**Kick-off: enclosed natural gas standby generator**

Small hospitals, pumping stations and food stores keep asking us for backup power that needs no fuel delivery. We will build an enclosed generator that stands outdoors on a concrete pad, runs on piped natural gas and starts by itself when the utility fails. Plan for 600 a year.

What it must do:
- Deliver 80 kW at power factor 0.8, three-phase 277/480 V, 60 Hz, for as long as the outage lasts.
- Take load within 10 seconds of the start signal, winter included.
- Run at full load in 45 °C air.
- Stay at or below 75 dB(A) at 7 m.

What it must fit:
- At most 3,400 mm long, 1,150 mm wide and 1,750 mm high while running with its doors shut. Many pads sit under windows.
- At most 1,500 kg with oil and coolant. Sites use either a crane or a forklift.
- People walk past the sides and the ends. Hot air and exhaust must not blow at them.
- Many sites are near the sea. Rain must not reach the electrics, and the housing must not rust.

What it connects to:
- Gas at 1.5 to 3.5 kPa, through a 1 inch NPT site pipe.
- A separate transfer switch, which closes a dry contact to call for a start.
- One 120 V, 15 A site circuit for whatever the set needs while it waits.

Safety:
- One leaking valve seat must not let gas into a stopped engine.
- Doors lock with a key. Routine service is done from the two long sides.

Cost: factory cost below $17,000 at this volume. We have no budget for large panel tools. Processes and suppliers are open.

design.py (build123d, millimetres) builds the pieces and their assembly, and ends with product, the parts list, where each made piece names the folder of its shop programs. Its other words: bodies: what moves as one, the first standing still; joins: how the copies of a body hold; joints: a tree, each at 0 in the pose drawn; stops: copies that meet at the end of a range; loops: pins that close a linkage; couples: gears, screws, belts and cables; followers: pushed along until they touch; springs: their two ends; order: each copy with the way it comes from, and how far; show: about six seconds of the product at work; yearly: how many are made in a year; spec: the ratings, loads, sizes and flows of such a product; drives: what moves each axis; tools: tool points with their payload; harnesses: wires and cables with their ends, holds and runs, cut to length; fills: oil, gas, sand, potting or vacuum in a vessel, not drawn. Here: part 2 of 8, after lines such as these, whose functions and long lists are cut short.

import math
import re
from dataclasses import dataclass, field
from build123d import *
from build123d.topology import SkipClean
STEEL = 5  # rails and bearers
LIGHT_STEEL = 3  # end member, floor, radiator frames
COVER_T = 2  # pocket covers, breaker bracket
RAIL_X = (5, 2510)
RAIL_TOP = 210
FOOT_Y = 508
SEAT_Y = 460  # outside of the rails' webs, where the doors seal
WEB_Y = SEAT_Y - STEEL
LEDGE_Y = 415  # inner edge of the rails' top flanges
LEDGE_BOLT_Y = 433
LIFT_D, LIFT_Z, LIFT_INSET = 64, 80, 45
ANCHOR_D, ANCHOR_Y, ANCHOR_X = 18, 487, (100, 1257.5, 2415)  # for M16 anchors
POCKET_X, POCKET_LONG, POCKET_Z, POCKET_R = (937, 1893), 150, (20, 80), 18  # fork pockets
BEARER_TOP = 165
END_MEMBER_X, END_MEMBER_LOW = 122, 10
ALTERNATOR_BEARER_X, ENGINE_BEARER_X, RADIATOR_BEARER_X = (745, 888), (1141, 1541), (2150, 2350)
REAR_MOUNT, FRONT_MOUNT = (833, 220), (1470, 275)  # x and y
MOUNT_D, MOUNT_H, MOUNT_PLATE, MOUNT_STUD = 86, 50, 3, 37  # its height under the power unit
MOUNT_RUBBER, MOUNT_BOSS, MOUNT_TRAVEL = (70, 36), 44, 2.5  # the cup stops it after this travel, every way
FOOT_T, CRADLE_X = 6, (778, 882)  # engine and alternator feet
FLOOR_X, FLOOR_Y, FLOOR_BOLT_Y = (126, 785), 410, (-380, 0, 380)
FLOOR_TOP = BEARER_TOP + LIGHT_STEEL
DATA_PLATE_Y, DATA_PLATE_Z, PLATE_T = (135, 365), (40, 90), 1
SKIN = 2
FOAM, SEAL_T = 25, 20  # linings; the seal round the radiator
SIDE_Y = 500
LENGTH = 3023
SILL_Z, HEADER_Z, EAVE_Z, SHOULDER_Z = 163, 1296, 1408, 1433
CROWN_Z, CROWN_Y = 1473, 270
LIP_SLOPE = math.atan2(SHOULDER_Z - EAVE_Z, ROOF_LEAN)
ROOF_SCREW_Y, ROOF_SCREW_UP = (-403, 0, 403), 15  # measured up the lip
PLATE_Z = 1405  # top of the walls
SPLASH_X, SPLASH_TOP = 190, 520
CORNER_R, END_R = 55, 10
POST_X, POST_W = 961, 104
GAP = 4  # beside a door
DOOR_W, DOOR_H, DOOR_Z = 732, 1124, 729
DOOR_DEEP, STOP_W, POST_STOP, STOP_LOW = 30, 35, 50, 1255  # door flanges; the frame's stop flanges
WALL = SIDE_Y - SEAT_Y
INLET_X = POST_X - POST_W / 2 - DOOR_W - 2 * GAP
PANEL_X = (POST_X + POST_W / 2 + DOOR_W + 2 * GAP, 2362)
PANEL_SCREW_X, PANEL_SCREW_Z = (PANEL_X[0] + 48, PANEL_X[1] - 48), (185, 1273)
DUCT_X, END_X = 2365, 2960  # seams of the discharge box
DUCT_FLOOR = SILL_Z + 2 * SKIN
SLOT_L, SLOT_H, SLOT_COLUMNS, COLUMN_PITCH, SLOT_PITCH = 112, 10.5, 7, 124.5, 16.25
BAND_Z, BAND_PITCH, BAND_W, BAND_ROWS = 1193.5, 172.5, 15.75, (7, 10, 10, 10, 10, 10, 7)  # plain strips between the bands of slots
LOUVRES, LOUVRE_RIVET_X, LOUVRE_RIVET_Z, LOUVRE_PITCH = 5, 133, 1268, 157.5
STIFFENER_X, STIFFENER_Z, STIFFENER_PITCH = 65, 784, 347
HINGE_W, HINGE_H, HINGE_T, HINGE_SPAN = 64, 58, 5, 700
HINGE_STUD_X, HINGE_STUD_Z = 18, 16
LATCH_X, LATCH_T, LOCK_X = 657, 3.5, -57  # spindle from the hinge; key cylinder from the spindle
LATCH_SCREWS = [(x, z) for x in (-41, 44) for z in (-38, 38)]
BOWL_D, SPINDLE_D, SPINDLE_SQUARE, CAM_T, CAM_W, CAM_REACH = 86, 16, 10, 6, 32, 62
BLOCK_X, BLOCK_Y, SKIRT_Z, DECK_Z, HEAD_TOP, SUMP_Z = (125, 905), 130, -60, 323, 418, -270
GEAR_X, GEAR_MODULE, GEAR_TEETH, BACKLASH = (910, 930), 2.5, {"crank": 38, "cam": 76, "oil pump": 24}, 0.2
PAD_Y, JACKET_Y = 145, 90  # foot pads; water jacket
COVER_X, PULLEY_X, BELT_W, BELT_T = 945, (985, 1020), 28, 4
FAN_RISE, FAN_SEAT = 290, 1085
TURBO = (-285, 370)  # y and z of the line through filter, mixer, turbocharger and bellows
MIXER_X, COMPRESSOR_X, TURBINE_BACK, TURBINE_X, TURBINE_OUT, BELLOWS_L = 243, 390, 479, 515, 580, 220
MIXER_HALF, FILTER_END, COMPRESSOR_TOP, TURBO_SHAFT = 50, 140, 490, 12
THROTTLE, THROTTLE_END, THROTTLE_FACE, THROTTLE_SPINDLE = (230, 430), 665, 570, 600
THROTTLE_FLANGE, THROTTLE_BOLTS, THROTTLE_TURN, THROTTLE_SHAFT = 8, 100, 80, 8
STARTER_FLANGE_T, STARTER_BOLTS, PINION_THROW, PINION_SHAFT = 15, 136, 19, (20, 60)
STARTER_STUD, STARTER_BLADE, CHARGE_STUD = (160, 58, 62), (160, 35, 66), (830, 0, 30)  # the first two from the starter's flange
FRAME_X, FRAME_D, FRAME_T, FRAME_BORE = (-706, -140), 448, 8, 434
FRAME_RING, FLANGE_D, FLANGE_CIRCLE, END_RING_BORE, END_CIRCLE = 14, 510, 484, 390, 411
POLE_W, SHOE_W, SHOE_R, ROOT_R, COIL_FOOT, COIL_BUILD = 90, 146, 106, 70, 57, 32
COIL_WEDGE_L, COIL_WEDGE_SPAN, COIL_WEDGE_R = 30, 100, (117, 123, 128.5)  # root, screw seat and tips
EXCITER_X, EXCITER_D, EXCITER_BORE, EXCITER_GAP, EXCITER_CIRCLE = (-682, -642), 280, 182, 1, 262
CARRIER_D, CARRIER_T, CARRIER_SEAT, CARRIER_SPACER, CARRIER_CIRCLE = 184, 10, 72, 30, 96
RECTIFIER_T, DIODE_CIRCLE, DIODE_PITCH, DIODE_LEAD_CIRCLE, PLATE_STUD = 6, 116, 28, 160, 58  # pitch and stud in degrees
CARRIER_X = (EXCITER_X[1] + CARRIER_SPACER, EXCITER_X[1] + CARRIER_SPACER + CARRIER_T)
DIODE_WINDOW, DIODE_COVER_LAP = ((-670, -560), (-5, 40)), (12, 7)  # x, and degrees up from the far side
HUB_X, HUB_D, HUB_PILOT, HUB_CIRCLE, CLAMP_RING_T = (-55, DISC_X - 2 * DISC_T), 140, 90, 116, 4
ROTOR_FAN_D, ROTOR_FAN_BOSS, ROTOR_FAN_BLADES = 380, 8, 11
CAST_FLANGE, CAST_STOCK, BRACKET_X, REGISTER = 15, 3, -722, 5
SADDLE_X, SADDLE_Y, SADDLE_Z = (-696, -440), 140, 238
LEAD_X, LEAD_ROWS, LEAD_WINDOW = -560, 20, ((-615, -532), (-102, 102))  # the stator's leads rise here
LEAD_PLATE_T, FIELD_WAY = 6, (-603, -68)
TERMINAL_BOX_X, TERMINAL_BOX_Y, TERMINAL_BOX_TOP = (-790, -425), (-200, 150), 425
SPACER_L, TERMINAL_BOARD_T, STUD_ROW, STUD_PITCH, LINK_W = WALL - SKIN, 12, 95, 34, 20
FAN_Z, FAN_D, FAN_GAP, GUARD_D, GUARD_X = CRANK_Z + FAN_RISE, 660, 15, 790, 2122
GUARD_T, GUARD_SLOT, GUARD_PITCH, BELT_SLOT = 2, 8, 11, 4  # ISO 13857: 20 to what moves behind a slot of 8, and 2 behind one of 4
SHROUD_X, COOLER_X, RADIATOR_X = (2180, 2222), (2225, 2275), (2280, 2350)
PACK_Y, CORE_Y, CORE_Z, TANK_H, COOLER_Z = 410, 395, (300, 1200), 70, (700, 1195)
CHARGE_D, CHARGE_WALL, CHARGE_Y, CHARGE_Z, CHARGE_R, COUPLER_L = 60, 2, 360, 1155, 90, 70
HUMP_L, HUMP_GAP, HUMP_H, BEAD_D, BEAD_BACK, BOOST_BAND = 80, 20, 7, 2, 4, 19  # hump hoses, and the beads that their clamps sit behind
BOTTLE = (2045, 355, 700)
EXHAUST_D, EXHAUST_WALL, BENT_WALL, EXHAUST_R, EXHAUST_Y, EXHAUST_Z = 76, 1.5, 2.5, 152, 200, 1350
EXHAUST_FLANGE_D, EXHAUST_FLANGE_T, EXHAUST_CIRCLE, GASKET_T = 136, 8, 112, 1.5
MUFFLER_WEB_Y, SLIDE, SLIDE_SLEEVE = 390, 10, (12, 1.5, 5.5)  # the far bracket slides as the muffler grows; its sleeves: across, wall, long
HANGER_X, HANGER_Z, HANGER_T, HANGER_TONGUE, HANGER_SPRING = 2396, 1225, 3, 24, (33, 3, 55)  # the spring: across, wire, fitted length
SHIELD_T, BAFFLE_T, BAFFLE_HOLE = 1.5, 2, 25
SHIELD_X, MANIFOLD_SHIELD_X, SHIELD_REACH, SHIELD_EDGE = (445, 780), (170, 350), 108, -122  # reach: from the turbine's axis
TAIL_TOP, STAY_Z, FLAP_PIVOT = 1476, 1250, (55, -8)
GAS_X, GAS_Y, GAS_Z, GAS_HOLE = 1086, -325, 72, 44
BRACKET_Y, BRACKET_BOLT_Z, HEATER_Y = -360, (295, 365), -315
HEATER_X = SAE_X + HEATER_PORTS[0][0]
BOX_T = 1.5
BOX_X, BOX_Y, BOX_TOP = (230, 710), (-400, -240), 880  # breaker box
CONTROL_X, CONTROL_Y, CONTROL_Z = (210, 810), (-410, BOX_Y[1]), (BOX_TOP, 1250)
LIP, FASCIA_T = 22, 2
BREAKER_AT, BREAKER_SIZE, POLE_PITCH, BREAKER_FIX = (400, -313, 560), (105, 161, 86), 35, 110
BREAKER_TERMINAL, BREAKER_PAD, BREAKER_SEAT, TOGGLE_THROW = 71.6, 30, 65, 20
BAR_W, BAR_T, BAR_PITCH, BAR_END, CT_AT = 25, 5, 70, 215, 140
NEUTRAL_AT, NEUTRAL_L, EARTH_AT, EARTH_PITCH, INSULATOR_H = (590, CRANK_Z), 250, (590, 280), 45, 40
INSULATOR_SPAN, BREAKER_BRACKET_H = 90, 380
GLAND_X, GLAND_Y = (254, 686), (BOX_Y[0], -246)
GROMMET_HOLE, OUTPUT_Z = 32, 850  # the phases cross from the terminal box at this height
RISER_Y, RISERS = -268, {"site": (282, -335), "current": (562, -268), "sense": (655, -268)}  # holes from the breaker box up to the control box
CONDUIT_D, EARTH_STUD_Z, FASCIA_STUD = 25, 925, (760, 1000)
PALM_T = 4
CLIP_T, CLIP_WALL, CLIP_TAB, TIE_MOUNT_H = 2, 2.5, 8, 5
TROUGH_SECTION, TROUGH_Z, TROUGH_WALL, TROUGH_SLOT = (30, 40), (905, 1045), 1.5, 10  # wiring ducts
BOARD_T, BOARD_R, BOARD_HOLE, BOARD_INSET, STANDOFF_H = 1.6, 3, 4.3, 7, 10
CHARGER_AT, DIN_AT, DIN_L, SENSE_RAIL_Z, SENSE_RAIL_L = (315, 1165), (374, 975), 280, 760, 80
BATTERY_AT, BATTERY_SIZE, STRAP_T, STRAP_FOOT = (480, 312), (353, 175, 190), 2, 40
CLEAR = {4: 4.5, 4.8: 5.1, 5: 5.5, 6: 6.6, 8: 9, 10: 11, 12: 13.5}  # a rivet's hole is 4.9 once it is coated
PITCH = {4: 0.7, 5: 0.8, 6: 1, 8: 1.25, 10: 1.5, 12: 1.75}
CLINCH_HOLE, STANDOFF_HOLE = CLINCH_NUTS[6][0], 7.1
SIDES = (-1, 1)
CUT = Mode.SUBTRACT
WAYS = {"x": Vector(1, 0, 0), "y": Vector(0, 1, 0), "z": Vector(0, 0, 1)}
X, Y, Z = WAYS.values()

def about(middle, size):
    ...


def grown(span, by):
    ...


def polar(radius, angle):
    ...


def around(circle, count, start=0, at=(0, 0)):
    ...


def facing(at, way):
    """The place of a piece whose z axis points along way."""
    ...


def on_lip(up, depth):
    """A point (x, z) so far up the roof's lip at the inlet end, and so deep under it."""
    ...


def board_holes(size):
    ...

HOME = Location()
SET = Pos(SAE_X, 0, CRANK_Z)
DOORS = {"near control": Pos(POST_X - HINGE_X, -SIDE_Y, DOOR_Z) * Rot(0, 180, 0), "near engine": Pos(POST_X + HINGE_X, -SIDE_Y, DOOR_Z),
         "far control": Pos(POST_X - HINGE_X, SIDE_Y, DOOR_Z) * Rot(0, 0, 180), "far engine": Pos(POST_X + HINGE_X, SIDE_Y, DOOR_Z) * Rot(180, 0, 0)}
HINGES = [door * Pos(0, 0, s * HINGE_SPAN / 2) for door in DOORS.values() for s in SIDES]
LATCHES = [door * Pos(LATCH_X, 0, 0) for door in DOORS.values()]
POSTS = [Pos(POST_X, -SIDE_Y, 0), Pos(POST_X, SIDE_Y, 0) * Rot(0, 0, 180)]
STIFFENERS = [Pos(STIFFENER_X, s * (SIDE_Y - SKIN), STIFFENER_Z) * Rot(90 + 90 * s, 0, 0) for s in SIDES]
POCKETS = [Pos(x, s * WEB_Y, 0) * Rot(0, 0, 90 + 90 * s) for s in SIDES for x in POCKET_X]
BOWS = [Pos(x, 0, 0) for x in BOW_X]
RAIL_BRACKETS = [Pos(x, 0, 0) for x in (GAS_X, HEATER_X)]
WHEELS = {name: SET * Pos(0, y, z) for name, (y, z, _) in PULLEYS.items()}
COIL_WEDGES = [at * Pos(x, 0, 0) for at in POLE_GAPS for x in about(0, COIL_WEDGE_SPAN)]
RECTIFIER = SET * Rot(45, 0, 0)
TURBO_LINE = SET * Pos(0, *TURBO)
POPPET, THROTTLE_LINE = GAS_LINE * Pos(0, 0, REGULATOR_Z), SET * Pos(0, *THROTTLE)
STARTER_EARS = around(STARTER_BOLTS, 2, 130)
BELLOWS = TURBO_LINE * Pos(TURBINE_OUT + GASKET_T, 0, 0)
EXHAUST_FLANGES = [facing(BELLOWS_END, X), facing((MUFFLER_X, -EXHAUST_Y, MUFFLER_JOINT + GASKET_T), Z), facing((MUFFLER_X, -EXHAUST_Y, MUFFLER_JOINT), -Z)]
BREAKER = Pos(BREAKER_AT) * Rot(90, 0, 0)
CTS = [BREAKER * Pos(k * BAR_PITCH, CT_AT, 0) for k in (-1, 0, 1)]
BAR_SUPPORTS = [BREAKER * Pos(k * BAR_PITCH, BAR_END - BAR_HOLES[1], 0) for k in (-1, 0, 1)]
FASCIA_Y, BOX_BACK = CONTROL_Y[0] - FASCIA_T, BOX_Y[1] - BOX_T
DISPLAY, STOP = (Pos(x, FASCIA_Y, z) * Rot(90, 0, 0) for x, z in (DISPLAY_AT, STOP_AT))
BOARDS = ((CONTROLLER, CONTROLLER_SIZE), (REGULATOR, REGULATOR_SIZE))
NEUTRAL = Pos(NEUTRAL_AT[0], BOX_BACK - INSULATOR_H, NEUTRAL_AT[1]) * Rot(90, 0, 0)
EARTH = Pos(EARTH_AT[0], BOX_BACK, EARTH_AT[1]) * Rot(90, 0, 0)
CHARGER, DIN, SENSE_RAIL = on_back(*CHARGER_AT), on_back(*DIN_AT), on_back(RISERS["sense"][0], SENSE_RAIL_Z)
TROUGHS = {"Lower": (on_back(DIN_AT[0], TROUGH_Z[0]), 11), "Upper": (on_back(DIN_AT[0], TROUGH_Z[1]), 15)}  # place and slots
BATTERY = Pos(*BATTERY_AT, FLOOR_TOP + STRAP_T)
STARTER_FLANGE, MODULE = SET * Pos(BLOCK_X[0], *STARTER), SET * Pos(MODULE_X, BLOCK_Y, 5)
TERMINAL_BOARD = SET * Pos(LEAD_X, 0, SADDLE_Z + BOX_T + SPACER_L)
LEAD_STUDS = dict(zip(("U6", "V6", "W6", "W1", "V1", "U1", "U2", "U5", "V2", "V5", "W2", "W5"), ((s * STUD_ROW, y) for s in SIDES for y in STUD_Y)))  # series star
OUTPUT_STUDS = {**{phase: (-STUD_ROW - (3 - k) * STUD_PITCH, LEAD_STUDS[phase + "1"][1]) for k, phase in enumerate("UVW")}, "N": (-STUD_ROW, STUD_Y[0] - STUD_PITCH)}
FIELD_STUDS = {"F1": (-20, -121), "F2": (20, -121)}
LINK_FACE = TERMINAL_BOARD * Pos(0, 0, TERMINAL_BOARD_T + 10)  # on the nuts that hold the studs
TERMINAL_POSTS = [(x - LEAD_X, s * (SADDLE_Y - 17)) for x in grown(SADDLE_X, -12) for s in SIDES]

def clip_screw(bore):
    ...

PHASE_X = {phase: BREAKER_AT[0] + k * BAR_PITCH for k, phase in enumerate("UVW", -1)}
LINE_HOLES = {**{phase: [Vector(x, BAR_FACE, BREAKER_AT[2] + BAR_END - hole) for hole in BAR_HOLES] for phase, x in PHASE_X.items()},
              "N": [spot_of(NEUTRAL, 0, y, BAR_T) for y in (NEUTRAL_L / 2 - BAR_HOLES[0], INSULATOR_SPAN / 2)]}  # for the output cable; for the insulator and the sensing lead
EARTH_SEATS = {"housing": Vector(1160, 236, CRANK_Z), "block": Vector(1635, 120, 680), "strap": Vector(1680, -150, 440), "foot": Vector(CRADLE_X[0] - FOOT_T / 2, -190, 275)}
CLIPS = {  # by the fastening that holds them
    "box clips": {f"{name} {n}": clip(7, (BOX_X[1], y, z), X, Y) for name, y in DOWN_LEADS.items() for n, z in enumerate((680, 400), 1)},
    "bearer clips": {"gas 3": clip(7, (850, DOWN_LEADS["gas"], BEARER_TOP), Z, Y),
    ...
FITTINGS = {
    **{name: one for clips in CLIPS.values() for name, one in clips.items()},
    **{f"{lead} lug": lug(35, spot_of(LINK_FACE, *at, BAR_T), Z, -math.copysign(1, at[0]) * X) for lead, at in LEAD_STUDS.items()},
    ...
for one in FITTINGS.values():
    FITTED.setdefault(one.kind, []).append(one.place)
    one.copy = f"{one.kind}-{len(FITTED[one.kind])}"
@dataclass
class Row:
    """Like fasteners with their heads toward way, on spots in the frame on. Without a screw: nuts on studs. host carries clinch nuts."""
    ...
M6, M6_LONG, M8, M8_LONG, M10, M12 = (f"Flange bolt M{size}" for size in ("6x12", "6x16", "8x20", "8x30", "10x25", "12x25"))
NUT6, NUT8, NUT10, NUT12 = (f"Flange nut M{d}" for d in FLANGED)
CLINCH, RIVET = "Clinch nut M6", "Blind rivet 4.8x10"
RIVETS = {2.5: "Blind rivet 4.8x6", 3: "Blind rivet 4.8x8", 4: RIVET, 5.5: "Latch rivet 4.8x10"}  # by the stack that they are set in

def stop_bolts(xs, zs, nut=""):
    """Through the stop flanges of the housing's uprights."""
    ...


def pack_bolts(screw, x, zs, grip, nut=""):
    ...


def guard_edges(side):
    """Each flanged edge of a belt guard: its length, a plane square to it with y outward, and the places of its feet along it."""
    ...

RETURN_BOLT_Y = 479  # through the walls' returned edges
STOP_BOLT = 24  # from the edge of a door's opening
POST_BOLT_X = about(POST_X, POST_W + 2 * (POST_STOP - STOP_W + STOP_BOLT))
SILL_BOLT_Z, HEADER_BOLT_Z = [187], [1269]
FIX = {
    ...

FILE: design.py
    "rotor fan": [Row(M8, -X, [(HUB_X[0] - ROTOR_FAN_BOSS, *at) for at in around(HUB_CIRCLE, 4, 45)], ROTOR_FAN_BOSS, on=SET)],
    "coil wedge": [Row("Cap screw M6x65", Z, [(0, 0, COIL_WEDGE_R[1])], COIL_WEDGE_R[1] - ROOT_R, on=at) for at in COIL_WEDGES],
    "rectifier": [Row("Flange bolt M6x25", -X, [(CARRIER_X[0], *at) for s in SIDES for at in around(DIODE_CIRCLE, 2, s * PLATE_STUD)], CARRIER_T + RECTIFIER_T, NUT6, RECTIFIER)],
    "carrier": [Row("Flange bolt M6x90", X, [(CARRIER_X[1], *at) for at in around(CARRIER_CIRCLE, 2, 90)], CARRIER_X[1] - EXCITER_X[0], NUT6, RECTIFIER)],
    "exciter": [Row("Flange bolt M6x50", X, [(EXCITER_X[1], *at) for at in around(EXCITER_CIRCLE, 4, 45)], EXCITER_X[1] - EXCITER_X[0], on=SET)],
    "end bracket": [Row(M8_LONG, -X, [(BRACKET_X, *at) for at in around(END_CIRCLE, 8, 22.5)], FRAME_X[0] - BRACKET_X, on=SET)],
    "end screen": [Row(M6, -X, [(BRACKET_X - BOX_T, *at) for at in around(340, 4, 45)], BOX_T, on=SET)],
    "diode cover": [Row(M6, Y, [(sum(DIODE_WINDOW[0]) / 2, FRAME_D / 2 + BOX_T, 0)], BOX_T, on=SET * Rot(a, 0, 0)) for a in grown(DIODE_WINDOW[1], DIODE_COVER_LAP[1] / 2)],
    "outlet screen": [Row(M6, Y, [(x, FLANGE_D / 2 + grip, 0)], grip, on=SET * Rot(a, 0, 0))
                      for a in (60, 120, 240, 300) for x in (-105, -40) for grip in [BOX_T + CLIP_T * ((a, x) == (60, -105))]],
    "lead plate": [Row(M6_LONG, Z, [(x, y, SADDLE_Z + BOX_T + LEAD_PLATE_T) for x in LEAD_WINDOW[0] for y in grown(LEAD_WINDOW[1], 16)], BOX_T + LEAD_PLATE_T, on=SET)],
    "terminal board": [Row("Flange bolt M6x60", Z, [(*at, TERMINAL_BOARD_T) for at in TERMINAL_POSTS], TERMINAL_BOARD_T + SPACER_L + BOX_T, on=TERMINAL_BOARD)],
    "studs": [*(Row("Flange bolt M10x45", -Z, [(*at, 0) for at in studs.values()], TERMINAL_BOARD_T, NUT10, TERMINAL_BOARD) for studs in (LEAD_STUDS, OUTPUT_STUDS)),
              Row("Flange bolt M6x30", -Z, [(*at, 0) for at in FIELD_STUDS.values()], TERMINAL_BOARD_T, NUT6, TERMINAL_BOARD)],
    **{key: [Row("", -Z, [(*at, 0) for at in studs.values()], BAR_T + PALM_T, NUT10, LINK_FACE)] for key, studs in (("lead lugs", LEAD_STUDS), ("output lugs", OUTPUT_STUDS))},
    "field studs": [Row("", -Z, [(*at, TERMINAL_BOARD_T + 6) for at in FIELD_STUDS.values()], 0, NUT6, TERMINAL_BOARD)],
    "bar lugs": [Row(M10, -Y, [holes[0] - Y * PALM_T for holes in LINE_HOLES.values()], PALM_T + BAR_T, NUT10)],
    "sense rings": [Row("Flange bolt M8x16", -Y, [LINE_HOLES[phase][1] for phase in PHASE_X], BAR_T)],
    "bar supports": [Row("Flange bolt M8x12", -Z, [(0, 0, -COVER_T)], COVER_T, on=at) for at in BAR_SUPPORTS],
    "starter": [Row("Flange bolt M10x30", X, [(STARTER_FLANGE_T, *at) for at in STARTER_EARS], STARTER_FLANGE_T, on=STARTER_FLANGE)],
    "throttle": [Row(M8, X, [(THROTTLE_FACE + THROTTLE_FLANGE, y, 0) for y in about(0, THROTTLE_BOLTS)], THROTTLE_FLANGE, on=THROTTLE_LINE)],
    "starter stud": [Row("", -X, [STARTER_STUD], PALM_T, "Nut M10", STARTER_FLANGE)],
    "charge stud": [Row("", X, [CHARGE_STUD], 0, NUT8, WHEELS["charging alternator"])],
    "housing earth": [Row(M10, Y, [EARTH_SEATS["housing"] + Y * PALM_T], PALM_T)],
    "block earths": [Row("Flange bolt M8x16", way, [EARTH_SEATS[name]], 0) for name, way in (("block", Y), ("strap", -Y))],
    "foot earth": [Row(M8, -X, [EARTH_SEATS["foot"]], FOOT_T, NUT8)],
    **{key: [Row(M6, Z, [(clip_screw(one.size), 0, CLIP_T)], CLIP_T + BOX_T * bool(nut), nut, one.place) for one in clips.values()]
       for key, clips in CLIPS.items() if key.endswith("clips") for nut in [NUT6 * (key == "box clips")]},
    "terminal lid": [Row(M6, Z, [(x, y, TERMINAL_BOX_TOP + BOX_T) for x in grown(TERMINAL_BOX_X, -75) for y in grown(TERMINAL_BOX_Y, -12)], 2 * BOX_T, CLINCH, SET, "Terminal box-1")],
    "fan": [Row(M8, X, [(FAN_SEAT + 4, *at) for at in around(56, 4, 45, (0, FAN_RISE))], 4, on=SET)],
    "radiator": pack_bolts("Flange bolt M8x16", sum(RADIATOR_X) / 2, (350, 1150), LIGHT_STEEL),
    "aftercooler": pack_bolts("Flange bolt M8x16", sum(COOLER_X) / 2, (760, 1080), LIGHT_STEEL),
    "shroud": pack_bolts(M6, SHROUD_X[1] - 14, (400, 1080), LIGHT_STEEL + BOX_T, CLINCH),
    "radiator frame": [Row(M10, Z, [(x, s * 380, BEARER_TOP + LIGHT_STEEL) for x in (2200, 2255) for s in SIDES], LIGHT_STEEL + STEEL, NUT10)],
    "fan guard": [Row(M6, -X, [(SHROUD_X[0] - GUARD_T, *at) for at in around(GUARD_D + 56, 4, 45, (0, FAN_Z))], GUARD_T + BOX_T, CLINCH, host="Fan shroud-1")],
    "belt guard": [Row(M6, X, [edge.from_local_coords((COVER_X + BOX_T, 16, at)) for _, edge, feet in guard_edges(s) for at in feet], BOX_T, on=SET) for s in SIDES],
    "bottle bracket": [Row(M6, Y, [(SHROUD_X[0] + 20, PACK_Y + LIGHT_STEEL + BOX_T, z) for z in about(BOTTLE[2], 160)], LIGHT_STEEL + 2 * BOX_T, CLINCH, host="Fan shroud-1")],
    "bottle": [Row(M6, Y, [(BOTTLE[0], PACK_Y + LIGHT_STEEL + BOX_T, z) for z in about(BOTTLE[2], 160)], BOX_T)],
    **{key: [Row("Exhaust bolt M8x16", Z, [(x, -140, HEAD_TOP + SHIELD_T) for x in xs], SHIELD_T, on=SET)] for key, xs in (("heat shield", (470, 750)), ("manifold shield", (230, 330)))},
    "turbine shield": [Row("Exhaust bolt M8x16", way, [X * TURBINE_X + way * (SHIELD_REACH + SHIELD_T)], SHIELD_T, on=TURBO_LINE) for way in (Z, -Y)],
    "turbine": [Row("Exhaust bolt M8x20", X, [(EXHAUST_FLANGE_T, *at) for at in around(EXHAUST_CIRCLE, 4, 45)], EXHAUST_FLANGE_T + GASKET_T, on=BELLOWS)],
    "exhaust": [Row("Exhaust bolt M8x30", Z, [(*at, EXHAUST_FLANGE_T) for at in around(EXHAUST_CIRCLE, 4, 45)], 2 * EXHAUST_FLANGE_T + GASKET_T, "Exhaust nut M8", at) for at in EXHAUST_FLANGES[:2]],
    **{key: [Row(M8, Z, [(x, s * LEDGE_BOLT_Y, RAIL_TOP + t) for x in (2405, 2485)], STEEL + t, NUT8)] for key, s, t in (("muffler", -1, STEEL), ("muffler slide", 1, SLIDE_SLEEVE[2]))},
    "hanger": [Row(RIVET, X, [(DUCT_X + 2 * SKIN, k * 100 - EXHAUST_Y, HANGER_Z + 40) for k in (-1, 0, 1)], 2 * SKIN)],
    "tail stay": [Row(M6, X, [(LENGTH, y, STAY_Z - 22) for y in about(EXHAUST_Y, 70)], 2 * SKIN, NUT6)],
    "exhaust closure": [Row(M6, X, [(DUCT_X + 2 * SKIN, y, EXHAUST_Z + 60) for y in about(-EXHAUST_Y, 136)], 2 * SKIN, NUT6)],
    "mixer": [Row("Flange bolt M8x16", Y, [(MIXER_X, TURBO[0] + MIXER_HALF + STEEL, z) for z in about(TURBO[1], 64)], STEEL, on=SET)],
    "mixer bracket": [Row(M8, -Y, [(x, -JACKET_Y - STEEL, 190) for x in about(MIXER_X, 40)], STEEL, on=SET)],
    "rail bracket": [Row(M8, Z, [(x, -LEDGE_BOLT_Y, RAIL_TOP + STEEL) for x in (-22, 22)], 2 * STEEL, NUT8, at) for at in RAIL_BRACKETS],
    "gas valve": [Row("Flange bolt M8x16", -Y, [(GAS_X, BRACKET_Y - STEEL, z) for z in BRACKET_BOLT_Z], STEEL)],
    "heater": [Row("Flange bolt M8x16", -Y, [(HEATER_X, BRACKET_Y - STEEL, z) for z in BRACKET_BOLT_Z], STEEL)],
    "battery": [Row(M6_LONG, Z, [(s * (BATTERY_SIZE[0] / 2 + 26), 0, STRAP_T) for s in SIDES], 2 * STRAP_T + LIGHT_STEEL, CLINCH, BATTERY, "Floor plate-1")],
    "gland plate": [Row(M6, Z, [(x, y, FLOOR_TOP + SKIN) for x in grown(GLAND_X, -12) for y in grown(GLAND_Y, -25)], SKIN)],
    "breaker box": [Row(M8, Z, [(x, y, FLOOR_TOP + BOX_T) for x in grown(BOX_X, 14) for y in (-355, -265)], BOX_T + LIGHT_STEEL, NUT8)],
    "breaker bracket": [Row(M6, Y, [(x, BOX_Y[1], z) for x in about(BREAKER_AT[0], 270) for z in about(BREAKER_AT[2], 280)], BOX_T + COVER_T, CLINCH, host="Breaker bracket-1")],
    "breaker": [Row("Cap screw M5x70", Z, [(u * POLE_PITCH / 2, v * BREAKER_FIX / 2, BREAKER_SEAT) for u in SIDES for v in SIDES], BREAKER_SEAT + COVER_T, "Clinch nut M5", BREAKER, "Breaker bracket-1")],
    "bars": [Row("Flange bolt M8x16", Z, [(k * POLE_PITCH, s * BREAKER_TERMINAL, BREAKER_PAD + BAR_T) for k in (-1, 0, 1) for s in SIDES], BAR_T, on=BREAKER)],
    "transformer": [Row("Pan screw M4x10", Z, [(s * 22, 22, 3) for s in SIDES], 3, on=at) for at in CTS],
    "insulator": [Row("Flange bolt M8x12", -Z, [(0, y, -INSULATOR_H - BOX_T) for y in about(0, INSULATOR_SPAN)], BOX_T, on=NEUTRAL)],
    "neutral": [Row("Flange bolt M8x16", Z, [(0, y, BAR_T) for y in about(0, INSULATOR_SPAN)], BAR_T, on=NEUTRAL)],
    "earth": [Row(M8_LONG, -Z, [(x, 0, -BOX_T) for x in (-EARTH_PITCH, 0, EARTH_PITCH)], BOX_T + BAR_T, NUT8, EARTH)],
    "box earths": [Row(M6_LONG, s * X, [(x, sum(CONTROL_Y) / 2, EARTH_STUD_Z)], BOX_T, NUT6) for s, x in zip(SIDES, CONTROL_X)],  # on bare metal
    "fascia earth": [Row(M6_LONG, -Y, [(FASCIA_STUD[0], FASCIA_Y, FASCIA_STUD[1])], FASCIA_T, NUT6)],
    "breaker cover": [Row(M6, -Y, [(x, BOX_Y[0] - BOX_T, z) for x in grown(BOX_X, -12) for z in (280, 800)], 2 * BOX_T, CLINCH, host="Breaker box-1")],
    "control box": [Row(M6, Z, [(x, y, BOX_TOP + BOX_T) for x in grown(BOX_X, -17) for y in (-355, -265)], 2 * BOX_T, CLINCH, host="Breaker box-1")],
    "fascia": [Row(M6, -Y, [(x, FASCIA_Y, z) for x in (*grown(CONTROL_X, -30), sum(CONTROL_X) / 2) for z in grown(CONTROL_Z, -12)], FASCIA_T + BOX_T, CLINCH, host="Control box-1")],
    "boards": [Row("Pan screw M4x10", Z, [(*at, BOARD_T) for at in board_holes(size)], BOARD_T, on=board) for board, size in BOARDS],
    "display": [Row("Pan screw M4x10", Z, [(u * 82, v * 50, 3) for u in SIDES for v in SIDES], 3 + FASCIA_T, "Nut M4", DISPLAY)],
    **{key: [Row(RIVETS[1 + BOX_T], Z, [(s * (long / 2 - 12.5), 0, 1) for s in SIDES], 1 + BOX_T, on=at)] for key, long, at in (("din rail", DIN_L, DIN), ("sense rail", SENSE_RAIL_L, SENSE_RAIL))},
    "ducts": [Row(RIVETS[TROUGH_WALL + BOX_T], Z, [(s * 75, 0, TROUGH_WALL) for s in SIDES], TROUGH_WALL + BOX_T, on=at) for at, _ in TROUGHS.values()],
    "charger": [Row("Pan screw M4x10", Z, [(u * 68, v * 40, 3) for u in SIDES for v in SIDES], 3 + BOX_T, "Nut M4", CHARGER)],
    "louvre front": [Row(RIVET, -X, [(0, 0, BAND_Z - k * BAND_PITCH) for k in range(LOUVRES)], 2 * SKIN)],
    "louvre side": [Row(RIVET, s * Y, [(LOUVRE_RIVET_X, s * SIDE_Y, LOUVRE_RIVET_Z - k * LOUVRE_PITCH) for k in range(LOUVRES)], 2 * SKIN) for s in SIDES],
    "stiffener": [Row(RIVET, -Y, [(0, -SKIN, (k - 1.5) * STIFFENER_PITCH) for k in range(4)], 2 * SKIN, on=at) for at in STIFFENERS],
    "inlet sill": stop_bolts([INLET_X + STOP_BOLT], SILL_BOLT_Z),
    "duct sill": stop_bolts([DUCT_X - STOP_BOLT], SILL_BOLT_Z),
    "post sill": stop_bolts([*POST_BOLT_X, PANEL_X[0] - STOP_BOLT], SILL_BOLT_Z),
    "post header": stop_bolts([*POST_BOLT_X, PANEL_X[0] - STOP_BOLT], HEADER_BOLT_Z, NUT6),
    "end header": stop_bolts([INLET_X + STOP_BOLT, DUCT_X - STOP_BOLT], HEADER_BOLT_Z, NUT6),
    "top rail": [Row(M6, way, [(x, s * RETURN_BOLT_Y, 1380) for s in SIDES], 2 * SKIN, NUT6) for x, way in ((INLET_X + SKIN, X), (DUCT_X - SKIN, -X))],
    "bulkhead": stop_bolts([DUCT_X - STOP_BOLT], (330, 730, 1130), CLINCH),
    "bulkhead foot": [Row(M6, -Z, [(DUCT_X + 22, y, DUCT_FLOOR - SKIN) for y in (-250, 250)], 2 * SKIN, CLINCH, host="Bulkhead-1")],
    "duct floor": [Row(RIVET, -Z, [(x, s * RETURN_BOLT_Y, SILL_Z) for x in (2560, 2740, 2920) for s in SIDES], 2 * SKIN)],
    "duct end": [Row(RIVET, -X, [(END_X - SKIN, s * RETURN_BOLT_Y, z) for s in SIDES for z in range(230, 1400, 280)], 2 * SKIN),
                 Row(RIVET, X, [(LENGTH, y, PANEL_SCREW_Z[0]) for y in (-400, 0, 400)], 2 * SKIN)],
    "panel foot": [Row("Flange bolt M6x50", s * Y, [(x, s * SIDE_Y, PANEL_SCREW_Z[0]) for x in PANEL_SCREW_X], WALL) for s in SIDES],
    "panel head": [Row("Black bolt M6x50", s * Y, [(x, s * SIDE_Y, PANEL_SCREW_Z[1]) for x in PANEL_SCREW_X], WALL + SKIN, CLINCH, host=f"{name} top rail-1") for s, name in zip(SIDES, ("Near", "Far"))],
    "hinge door": [Row("", -Y, [(HINGE_STUD_X, 0, s * HINGE_STUD_Z) for s in SIDES], SKIN, NUT6, at) for at in HINGES],
    "hinge post": [Row("", -Y, [(-HINGE_STUD_X, 0, s * HINGE_STUD_Z) for s in SIDES], SKIN, NUT6, at) for at in HINGES],
    "latch": [Row(RIVETS[LATCH_T + SKIN], -Y, [(x, -LATCH_T, z) for x, z in LATCH_SCREWS], LATCH_T + SKIN, on=at) for at in LATCHES],
    "cam": [Row(M6, Y, [(0, WALL + CAM_T, 0)], 0, on=at) for at in LATCHES],
    "roof cap": [Row(M6, Z.rotate(Axis.Y, -math.degrees(LIP_SLOPE)), [(x, y, z) for x, z in [on_lip(ROOF_SCREW_UP, 0)] for y in ROOF_SCREW_Y], 2 * SKIN, CLINCH, host="Inlet panel-1")],
    "roof bow": [Row(M6, -Z, [(18, s * 472, PLATE_Z - SKIN) for s in SIDES], 2 * SKIN, CLINCH, at, f"Roof bow-{k}") for k, at in enumerate(BOWS, 1)],
    "outlet": [Row(M6, Z, [(x, y, CROWN_Z) for y in ys], 2 * SKIN, CLINCH, host=host)
               for x, ys, host in ((DUCT_X + 28, (-75, 75, 225), "Bulkhead-1"), (LENGTH - 20, (-225, 0, 225), "Discharge end-1"))],
}
for key, host in (("shroud", "Fan shroud-1"), ("bulkhead", "Bulkhead-1")):
    for row in FIX[key]:
        row.host = host

FASTENERS = {}  # the places of each kind of screw and nut
for key, row in ((key, row) for key, rows in FIX.items() for row in rows):
    row.name = key
    for at, way in row.axes():
        for kind, names, place in ((row.screw, row.screws, facing(at, way)), (row.nut, row.nuts, facing(at - way * row.grip, -way))):
            if kind:
                FASTENERS.setdefault(kind, []).append(place)
                names.append(f"{kind}-{len(FASTENERS[kind])}")


# ---- Sketches. Across x a point is (y, z), across y (x, z), across z (x, y); a third number rounds that corner.
def outline(points):
    corners = []
    for before, here, after in zip([points[-1], *points], points, [*points[1:], points[0]]):
        at, radius = Vector(*here[:2]), here[2] if len(here) > 2 else 0
        if radius:
            back, on = ((Vector(*p[:2]) - at).normalized() for p in (before, after))
            half = math.radians(back.get_angle(on)) / 2
            corners.append((at + back * (radius / math.tan(half)), at + (back + on).normalized() * (radius / math.sin(half) - radius), at + on * (radius / math.tan(half))))
        else:
            corners.append((at,))
    with BuildSketch() as sketch:
        with BuildLine():
            for corner, following in zip(corners, [*corners[1:], corners[0]]):
                if len(corner) == 3:
                    ThreePointArc(*corner)
                if (corner[-1] - following[0]).length > 1e-6:
                    Line(corner[-1], following[0])
        make_face()
    return sketch.sketch


def oblong(u, v, radius=0):
    return outline([(u[0], v[0], radius), (u[1], v[0], radius), (u[1], v[1], radius), (u[0], v[1], radius)])


def oblongs(centres, wide, high):
    with BuildSketch() as sketch:
        with Locations(*centres):
            Rectangle(wide, high)
    return sketch.sketch


def circles(centres, d, bore=0):
    with BuildSketch() as sketch:
        with Locations(*centres):
            Circle(d / 2)
            if bore:
                Circle(bore / 2, mode=CUT)
    return sketch.sketch


def sectors(radii, angles):
    """Parts of rings: each pair of radii between each pair of angles."""
    faces = []
    for inner, outer in radii:
        for start, end in angles:
            with BuildLine() as line:
                for radius in (inner, outer):
                    CenterArc((0, 0), radius, start, end - start)
                for angle in (start, end):
                    Line(polar(inner, angle), polar(outer, angle))
            faces.append(Face(line.wire()))
    return Sketch(faces)


def pattern(one, count, start=0):
    with BuildSketch() as sketch:
        with PolarLocations(0, count, start):
            add(one)
    return sketch.sketch


def hexagon(flats):
    with BuildSketch() as sketch:
        RegularPolygon(flats / 2, 6, major_radius=False)
    return sketch.sketch


def gear(module, teeth, start=0):
    """Involute teeth of 20 degrees; the first points toward start."""
    pitch, pressure = module * teeth / 2, math.radians(20)
    base, root, tip = pitch * math.cos(pressure), pitch - 1.25 * module, pitch + module

    def flank(k, side, radius):
        roll = math.acos(min(1, base / radius))
        half = (math.pi * module - BACKLASH) / (4 * pitch) + math.tan(pressure) - pressure - math.tan(roll) + roll
        return polar(radius, start + 360 * k / teeth + side * math.degrees(half))

    edges = []
    for k in range(teeth):
        rise, fall = ([flank(k, side, radius) for radius in (root, pitch, tip)] for side in SIDES)
        edges += [Edge.make_three_point_arc(*rise), Edge.make_line(rise[-1], fall[-1]), Edge.make_three_point_arc(*fall[::-1]), Edge.make_line(fall[0], flank(k + 1, -1, root))]
    return Face(Wire(edges))


def keyed(d, key):
    """A shaft's section with its key."""
    with BuildSketch() as sketch:
        Circle(d / 2)
        add(oblong(about(0, key), (0, (d + 0.7 * key) / 2)))
    return sketch.sketch

def strip(points, t, radius):
    """The section of bent sheet from its middle line, with inside radii."""
    spots = [Vector(*p[:2]) for p in points]
    runs = [(b - a).normalized() for a, b in zip(spots, spots[1:])]
    faces = {1: [], -1: []}
    for point, at, before, after in zip(points, spots, [runs[0], *runs], [*runs, runs[-1]]):
        turn, inside = before.cross(after).Z, point[2] if len(point) > 2 else radius
        shift = Z.cross(before + after) * (t / 2 / (1 + before.dot(after)))
        for side, face in faces.items():
            corner = at + shift * side
            face.append((corner.X, corner.Y, 0 if abs(turn) < 1e-9 else inside + t * (turn * side < 0)))
    return outline(faces[-1] + faces[1][::-1])


# ---- Features of the piece that is being built. axis is "x", "y", "z" or a plane, span its two ends.
def prism(sketch, axis, span, mode=Mode.ADD):
    plane, way = ({"x": Plane.YZ, "y": Plane.XZ, "z": Plane.XY}[axis], WAYS[axis]) if isinstance(axis, str) else (axis, axis.z_dir)
    extrude(sketch.moved(Pos(way * min(span)) * plane.location), amount=max(span) - min(span), dir=way, mode=mode)


def punch(sketch, axis, span):
    """A field of many slots."""
    with SkipClean():
        prism(sketch, axis, grown(span, 1), CUT)


def block(x, y, z, mode=Mode.ADD):
    prism(oblong(x, y), "z", z, mode)


def barrel(axis, span, d, *centres, bore=0, mode=Mode.ADD):
    prism(circles(centres or [(0, 0)], d, bore), axis, span, mode)


def bores(axis, span, d, *centres):
    barrel(axis, span, d, *centres, mode=CUT)


def turned(axis, profile, at=(0, 0, 0), mode=Mode.ADD):
    """Revolves a profile of (along, radius) points."""
    plane = Plane(origin=at, x_dir=WAYS[axis], z_dir=Y if axis == "z" else Z)
    revolve(outline(profile).moved(plane.location), Axis(at, WAYS[axis]), mode=mode)


def recess(x, r):
    """The profile of a ring between these ends and radii."""
    return [(x[0], r[0]), (x[1], r[0]), (x[1], r[1]), (x[0], r[1])]


def fold(points, axis, span, t, radius=None):
    prism(strip(points, t, radius or t), axis, span)


def tray(axis, at, u, v, t, deep, lip=0):
    """Sheet with its outside at that place on the axis and four flanges, relieved at the corners; those at the ends of v may have lips."""
    first, second = (name for name in WAYS if name != axis)
    half = math.copysign(t / 2, deep[0])
    for across, along, span, run, depth, turn_in in ((first, second, u, v, deep[0], 0), (second, first, v, u, deep[1], lip)):
        a, b = grown(span, -t / 2)
        rim = at + depth - (half if turn_in else 0)
        points = [(a, rim), (a, at + half), (b, at + half), (b, rim)]
        if turn_in:
            points = [(span[0] + turn_in, rim), *points, (span[1] - turn_in, rim)]
        fold([p if across < axis else p[::-1] for p in points], along, grown(run, -2 * t - 0.5), t)


def route(points, radius):
    with BuildLine() as line:
        FilletPolyline(*points, radius=radius)
    return line.wire()


def pipe(points, d, wall, radius):
    sweep(circles([(0, 0)], d, d - 2 * wall).moved(facing(points[0], Vector(points[1]) - Vector(points[0]))), path=route(points, radius))


def passage(d, *points):
    """Drillings from point to point."""
    for a, b in zip(points, points[1:]):
        run = Vector(b) - Vector(a)
        extrude(circles([(0, 0)], d).moved(facing(a, run)), amount=run.length, dir=run, mode=CUT)


def stub_bead(axis, at):
    """On the stub that a charge hose is pushed over."""
    r, half = CHARGE_D / 2, BEAD_D / 2
    turned(axis, [(-half, r - 1), (half, r - 1), (half, r + BEAD_D, 0.9 * half), (-half, r + BEAD_D, 0.9 * half)], at)


def drill(*keys, frame=HOME, d=None):
    """Clearance holes of these fastenings, in a piece that stands at frame."""
    add([Solid.make_cylinder((d or CLEAR[row.size[0]]) / 2, row.grip + 1, Plane(at + way * 0.5, z_dir=-way))
         for key in keys for row in FIX[key] for at, way in row.axes(frame)], mode=CUT)


def threads(*keys, frame=HOME, deep=None):
    """The tapped holes that these fastenings screw into."""
    return [{"male": False, "d": row.size[0], "pitch": PITCH[row.size[0]], "from": at - way * row.grip,
             "to": at - way * (row.grip + deep if deep else row.size[1] + 2 * PITCH[row.size[0]])}
            for key in keys for row in FIX[key] for at, way in row.axes(frame)]


def tap_drill(d):
    return round(d - PITCH[d], 1)


def tap(*keys, frame=HOME, deep=None, blind=False):
    """A blind hole is drilled two pitches deeper than its thread."""
    holes = [(hole["d"], hole["from"], hole["to"] - hole["from"]) for hole in threads(*keys, frame=frame, deep=deep)]
    add([Solid.make_cylinder(d / 2, run.length, Plane(at, z_dir=run)) for d, at, run in holes], mode=CUT)
    if blind:
        add([Solid.make_cylinder(tap_drill(d) / 2, run.length + 2 * PITCH[d], Plane(at, z_dir=run)) for d, at, run in holes], mode=CUT)


def bosses(*keys, frame=HOME, deep=42):
    """Cast under the seats of these fastenings."""
    add([Solid.make_cylinder(12, deep, Plane(hole["from"], z_dir=hole["to"] - hole["from"])) for hole in threads(*keys, frame=frame)])


def pierce(*names, frame=HOME):
    """Holes for these glands and grommets."""
    add([Solid.make_cylinder((one.size + 0.4 if one.size else GROMMET_HOLE) / 2, 4 * BOX_T, Plane(frame.inverse() * one.place).offset(-2 * BOX_T))
         for one in (FITTINGS[name] for name in names)], mode=CUT)


# ---- Skid
BEARER_BOLTS = ("end member", "alternator bearer", "engine bearer", "radiator bearer")


def rail(side):
    web, top = side * (SEAT_Y - STEEL / 2), RAIL_TOP - STEEL / 2
    with BuildPart() as part:
        fold([(side * FOOT_Y, STEEL / 2), (web, STEEL / 2), (web, top), (side * LEDGE_Y, top)], "x", RAIL_X, STEEL)
        bores("y", about(web, STEEL), LIFT_D, *[(x, LIFT_Z) for x in grown(RAIL_X, -LIFT_INSET)])
        bores("z", (0, STEEL), ANCHOR_D, *[(x, side * ANCHOR_Y) for x in ANCHOR_X])
        for x in POCKET_X:
            prism(oblong(about(x, POCKET_LONG), POCKET_Z, POCKET_R), "y", about(web, STEEL), CUT)
        if side < 0:
            bores("y", about(web, STEEL), GAS_HOLE, (GAS_X, GAS_Z))
        drill(*BEARER_BOLTS, "gas anchor", "skid earth", "rail bracket", "muffler", "muffler slide")
        tap("inlet sill", "post sill", "duct sill", "panel foot", "pocket cover", "rail clips")
    return part.part


def make_near_rail():
    return rail(-1)


def make_far_rail():
    return rail(1)


def make_end_member():
    with BuildPart() as part:
        tray("x", END_MEMBER_X, (-WEB_Y, WEB_Y), (END_MEMBER_LOW, BEARER_TOP), LIGHT_STEEL, (100, 45))
        drill("end member", "data plate", "floor")
    return part.part


def make_data_plate():
    with BuildPart() as part:
        prism(oblong(DATA_PLATE_Y, DATA_PLATE_Z, 3), "x", (END_MEMBER_X - PLATE_T, END_MEMBER_X))
        drill("data plate")
    return part.part


def make_alternator_bearer():
    (back, front), top, web = grown(ALTERNATOR_BEARER_X, -STEEL / 2), BEARER_TOP - STEEL / 2, WEB_Y - STEEL / 2
    with BuildPart() as part:
        fold([(back, 90), (back, top), (front, top), (front, 90)], "y", about(0, 2 * WEB_Y - 21), STEEL)
        fold([(-web, 15), (-web, top), (web, top), (web, 15)], "x", (back + 8, REAR_MOUNT[0] + 20), STEEL)  # ends short of the fork pocket
        drill("alternator bearer", "mount foot")
        tap("bearer clips", "floor bearer")
    return part.part


def make_engine_bearer():
    with BuildPart() as part:
        tray("z", BEARER_TOP, ENGINE_BEARER_X, (-WEB_Y, WEB_Y), STEEL, (-75, END_MEMBER_LOW - BEARER_TOP))
        prism(oblong((1200, 1400), (-330, 330), 40), "z", (BEARER_TOP - STEEL, BEARER_TOP), CUT)  # window under the oil drain
        drill("engine bearer", "gas anchor", "mount foot")
        tap("bearer clips")
    return part.part


def make_radiator_bearer():
    with BuildPart() as part:
        tray("z", BEARER_TOP, RADIATOR_BEARER_X, (-WEB_Y, WEB_Y), STEEL, (-50, -70))
        drill("radiator bearer", "radiator frame")
    return part.part


def make_floor_plate():
    edge, top = FLOOR_Y - LIGHT_STEEL / 2, FLOOR_TOP - LIGHT_STEEL / 2
    with BuildPart() as part:
        block(FLOOR_X, about(0, 2 * FLOOR_Y - 20), (BEARER_TOP, FLOOR_TOP))
        fold([(-edge, top - 45), (-edge, top), (edge, top), (edge, top - 45)], "x", grown(FLOOR_X, -46), LIGHT_STEEL)
        prism(oblong(grown(GLAND_X, -25), grown(GLAND_Y, -15), 10), "z", (BEARER_TOP, FLOOR_TOP), CUT)  # the site's conduits rise here
        bores("z", (BEARER_TOP, FLOOR_TOP), 44, RISERS["site"])
        drill("floor", "floor bearer", "breaker box")
        drill("battery", d=CLINCH_HOLE)
        tap("gland plate")
    return part.part


def make_pocket_cover():
    web, top = COVER_T / 2, RAIL_TOP - STEEL - COVER_T / 2
    with BuildPart() as part:
        prism(oblong(about(0, POCKET_LONG + 12), grown(POCKET_Z, 7), 6), "y", (0, COVER_T))
        fold([(web, POCKET_Z[1]), (web, top), (WEB_Y - LEDGE_Y - 4, top)], "x", (-40, 40), COVER_T, 4)
        drill("pocket cover", frame=POCKETS[0])
    return part.part


def make_mount_lower_plate():
    """A cup whose lip is rolled in over the upper plate."""
    rim, lip, eye = MOUNT_D / 2, MOUNT_H - MOUNT_TRAVEL, MOUNT_BOSS / 2 + MOUNT_TRAVEL
    with BuildPart() as part:
        turned("z", [(0, 0), (0, rim, 2), (lip, rim, 4), (lip, eye), (lip - MOUNT_PLATE, eye), (lip - MOUNT_PLATE, rim - MOUNT_PLATE), (MOUNT_PLATE, rim - MOUNT_PLATE), (MOUNT_PLATE, 0)])
        barrel("z", (-MOUNT_STUD, 0), 12)
    return part.part


def make_mount_upper_plate():
    seat = MOUNT_PLATE + MOUNT_RUBBER[1]
    with BuildPart() as part:
        barrel("z", (seat, seat + MOUNT_PLATE), MOUNT_D - 2 * (MOUNT_PLATE + MOUNT_TRAVEL))
        barrel("z", (seat, MOUNT_H), MOUNT_BOSS)
        barrel("z", (MOUNT_H, MOUNT_H + MOUNT_STUD), 12)
    return part.part


def make_mount_rubber():
    with BuildPart() as part:
        barrel("z", (MOUNT_PLATE, MOUNT_PLATE + MOUNT_RUBBER[1]), MOUNT_RUBBER[0])
    return part.part


# ---- Housing
HALF = SKIN / 2
SKIN_Y, STOP_Y, LINED_Y = SIDE_Y - HALF, SEAT_Y + HALF, SIDE_Y - SKIN
STOP_TOP = HEADER_Z - 2 * SKIN - 0.5
RETURN_Y = SEAT_Y + 2 * SKIN + 0.5


def grille_rows():
    rows = [BAND_Z + (BAND_W + SLOT_H) / 2 + k * SLOT_PITCH for k in range(BAND_ROWS[0])]
    for band, count in enumerate(BAND_ROWS[1:]):
        rows += [BAND_Z - band * BAND_PITCH - (BAND_W + SLOT_H) / 2 - k * SLOT_PITCH for k in range(count)]
    return rows


def slot_columns():
    return [(k - (SLOT_COLUMNS - 1) / 2) * COLUMN_PITCH for k in range(SLOT_COLUMNS)]


def make_inlet_panel():
    near = [(INLET_X + STOP_W, -STOP_Y), (INLET_X - HALF, -STOP_Y), (INLET_X - HALF, -SKIN_Y), (HALF, -SKIN_Y, CORNER_R - SKIN)]
    under = SKIN + HALF
    knee = on_lip(under * (1 - math.sin(LIP_SLOPE)) / math.cos(LIP_SLOPE), under)
    with BuildPart() as part:
        fold(near + [(x, -y, *r) for x, y, *r in near[::-1]], "z", (SILL_Z, PLATE_Z), SKIN)
        fold([(HALF, PLATE_Z - 10), knee, on_lip(ROOF_SCREW_UP + 10, under)], "y", about(0, 2 * (SIDE_Y - CORNER_R) - 40), SKIN)  # under the roof
        block((INLET_X - SKIN, INLET_X + STOP_W), (-RETURN_Y, RETURN_Y), (STOP_TOP, PLATE_Z), CUT)
        drill("louvre front", "louvre side", "stiffener", "inlet sill", "end header", "top rail")
        drill("roof cap", d=CLINCH_HOLE)
        punch(oblongs([(y, z) for y in slot_columns() for z in grille_rows()], SLOT_L, SLOT_H), "x", (0, SKIN))
    return part.part


def louvre(k):
    """A rain blade that rises from a strip of the grille to its side rivets"""
    foot, drop = (SKIN + HALF, BAND_Z - k * BAND_PITCH + 11), 13
    run, rise = LOUVRE_RIVET_X - foot[0], LOUVRE_RIVET_Z - k * LOUVRE_PITCH - foot[1]
    slope = math.degrees(math.atan2(rise, run) + math.asin(drop / math.hypot(run, rise)))
    rivet = math.sqrt(run ** 2 + rise ** 2 - drop ** 2)
    head = tuple(a + b for a, b in zip(foot, polar(rivet + 36, slope)))
    ahead, up = polar(1, slope)
    blade, tab = Plane((foot[0], 0, foot[1]), x_dir=Y, z_dir=(ahead, 0, up)), LINED_Y - HALF
    with BuildPart() as part:
        fold([(foot[0], foot[1] - 21), foot, head, (head[0], head[1] - 16)], "y", about(0, 2 * (SIDE_Y - CORNER_R)), SKIN)
        fold([(-tab, -25), (-tab, 0), (tab, 0), (tab, -25)], blade, (rivet - 45, rivet + 18), SKIN)
        drill("louvre front", "louvre side")
    return part.part


def make_first_louvre():
    return louvre(0)


def make_second_louvre():
    return louvre(1)


def make_third_louvre():
    return louvre(2)


def make_fourth_louvre():
    return louvre(3)


def make_fifth_louvre():
    return louvre(4)


def make_corner_stiffener():
    with BuildPart() as part:
        fold([(CORNER_R - STIFFENER_X, HALF), (13, HALF), (13, 36)], "z", about(0, 3 * STIFFENER_PITCH + 60), SKIN)
        drill("stiffener", frame=STIFFENERS[0])
    return part.part


def make_splash_plate():  # keeps the rain that passes under the louvres from the alternator's intake
    sole = FLOOR_TOP + LIGHT_STEEL / 2
    with BuildPart() as part:
        fold([(FLOOR_X[0], sole), (SPLASH_X, sole), (SPLASH_X, SPLASH_TOP), (SPLASH_X - 25, SPLASH_TOP + 25)], "y", about(0, 2 * FLOOR_Y - 20), LIGHT_STEEL, 2 * LIGHT_STEEL)
        drill("floor")
    return part.part


def top_rail(side):
    stop, under, top = side * (SEAT_Y - HALF), HEADER_Z + HALF, PLATE_Z - HALF
    skin, ends, relief = side * SKIN_Y, grown((INLET_X, DUCT_X), -HALF), 4
    with BuildPart() as part:
        fold([(stop, STOP_LOW), (stop, under), (skin, under), (skin, top), (stop, top)], "x", grown(ends, -relief), SKIN, 2 * SKIN)  # bent along the grain
        fold([(ends[0], side * RETURN_Y), (ends[0], skin), (ends[1], skin), (ends[1], side * RETURN_Y)], "z", grown((under, top), -relief - SKIN), SKIN)
        drill("top rail", "end header", "post header", "roof bow")
        drill("panel head", d=CLINCH_HOLE)
    return part.part


def make_near_top_rail():
    return top_rail(-1)


def make_far_top_rail():
    return top_rail(1)


def make_centre_post():
    edge, stop = POST_W / 2 - HALF, WALL - HALF
    with BuildPart() as part:
        fold([(-edge, stop - 3.5), (-edge, HALF), (edge, HALF), (edge, stop - 3.5)], "z", (SILL_Z, HEADER_Z - 0.5), SKIN)
        for s in SIDES:
            fold([(s * edge, WALL / 2), (s * edge, stop), (s * (POST_W / 2 + POST_STOP), stop)], "z", (SILL_Z, STOP_TOP), SKIN)
        drill("post sill", "post header", "hinge post", frame=POSTS[0])
    return part.part


DOOR_U, DOOR_V = (GAP / 2, GAP / 2 + DOOR_W), about(0, DOOR_H)  # a door's x runs from its hinges to its latch, its y inward


def make_door():
    with BuildPart() as part:
        tray("y", 0, DOOR_U, DOOR_V, SKIN, (DOOR_DEEP, DOOR_DEEP))
        bores("y", (0, SKIN), BOWL_D + 1, (LATCH_X, 0))
        bores("y", (0, SKIN), 19, (LATCH_X + LOCK_X, 0))
        drill("hinge door", "latch", frame=DOORS["near engine"])
    return part.part


def make_door_lining():
    with BuildPart() as part:
        prism(oblong((DOOR_U[0] + 34, DOOR_U[1] - 12), grown(DOOR_V, -12)), "y", (SKIN, SKIN + FOAM))
        block((LATCH_X - 80, DOOR_U[1]), (SKIN, SKIN + FOAM), (-60, 60), CUT)
    return part.part


def make_door_seal():  # bulb profile inside the door's flanges, drawn solid and 2 into its seats
    with BuildPart() as part:
        prism(oblong(DOOR_U, DOOR_V), "y", (DOOR_DEEP, WALL))
        prism(oblong((POST_STOP, DOOR_U[1] - STOP_W + GAP / 2), DOOR_V), "y", (WALL, WALL + SKIN))
        prism(oblong(grown(DOOR_U, -SKIN), grown(DOOR_V, -SKIN)), "y", (DOOR_DEEP - 10, DOOR_DEEP))
        prism(oblong(grown(DOOR_U, -10), grown(DOOR_V, -10)), "y", (0, WALL + 2), CUT)
    return part.part


def hinge_leaf(side):
    """The door's leaf (+1) has the middle knuckle; the post's leaf has the outer ones and the pin."""
    pivot, middle, whole = (0, -HINGE_T), about(0, HINGE_H / 2), about(0, HINGE_H)
    with BuildPart() as part:
        prism(outline([(0, whole[0]), (side * HINGE_W / 2, whole[0], 2), (side * HINGE_W / 2, whole[1], 2), (0, whole[1])]), "y", (-HINGE_T, 0))
        barrel("z", whole, 2 * HINGE_T - 0.4, pivot)
        for span in ([(whole[0], middle[0]), (middle[1], whole[1])] if side > 0 else [grown(middle, 0.1)]):
            block((-HINGE_T, HINGE_T), (-2 * HINGE_T, 0), span, CUT)
        barrel("z", whole, 5.1 if side > 0 else 5, pivot, mode=CUT if side > 0 else Mode.ADD)
        barrel("y", (0, 11), 6, *[(side * HINGE_STUD_X, s * HINGE_STUD_Z) for s in SIDES])
    return part.part


def make_hinge_post_leaf():
    return hinge_leaf(-1)


def make_hinge_door_leaf():
    return hinge_leaf(1)


def make_latch_pan():
    with BuildPart() as part:
        with BuildSketch(Plane.XZ):
            with BuildLine():
                ThreePointArc((54, -44), (58, 0), (54, 44))
                for s in SIDES:
                    ThreePointArc((54, s * 44), (5, s * 59), (-71, s * 14))
                ThreePointArc((-71, -14), (-75, 0), (-71, 14))
            make_face()
        extrude(amount=LATCH_T)
        fillet(part.faces().sort_by(Axis.Y)[0].edges(), 2)
        turned("y", [(0, 0), (0, BOWL_D / 2), (20, BOWL_D / 2, 12), (20, 13), (WALL - 4, 13), (WALL - 4, 0)])
        turned("y", [(-LATCH_T, 0), (-LATCH_T, BOWL_D / 2 - 1), (17, BOWL_D / 2 - 4, 10), (17, 0)], mode=CUT)
        bores("y", (0, WALL), SPINDLE_D + 0.1)
        bores("y", (-LATCH_T, 0), 16, (LOCK_X, 0))
        drill("latch", frame=LATCHES[1])
    return part.part


def make_latch_handle():
    with BuildPart() as part:
        with BuildSketch(Plane.XZ.offset(-7)):
            Ellipse(15, 36)
        extrude(amount=7 + LATCH_T)
        fillet(part.faces().sort_by(Axis.Y)[0].edges(), 3)
        barrel("y", (7, 17), 26)
        barrel("y", (17, WALL), SPINDLE_D)
        prism(oblong(about(0, SPINDLE_SQUARE), about(0, SPINDLE_SQUARE), 1), "y", (WALL, WALL + CAM_T))
        tap("cam", frame=LATCHES[1])
    return part.part
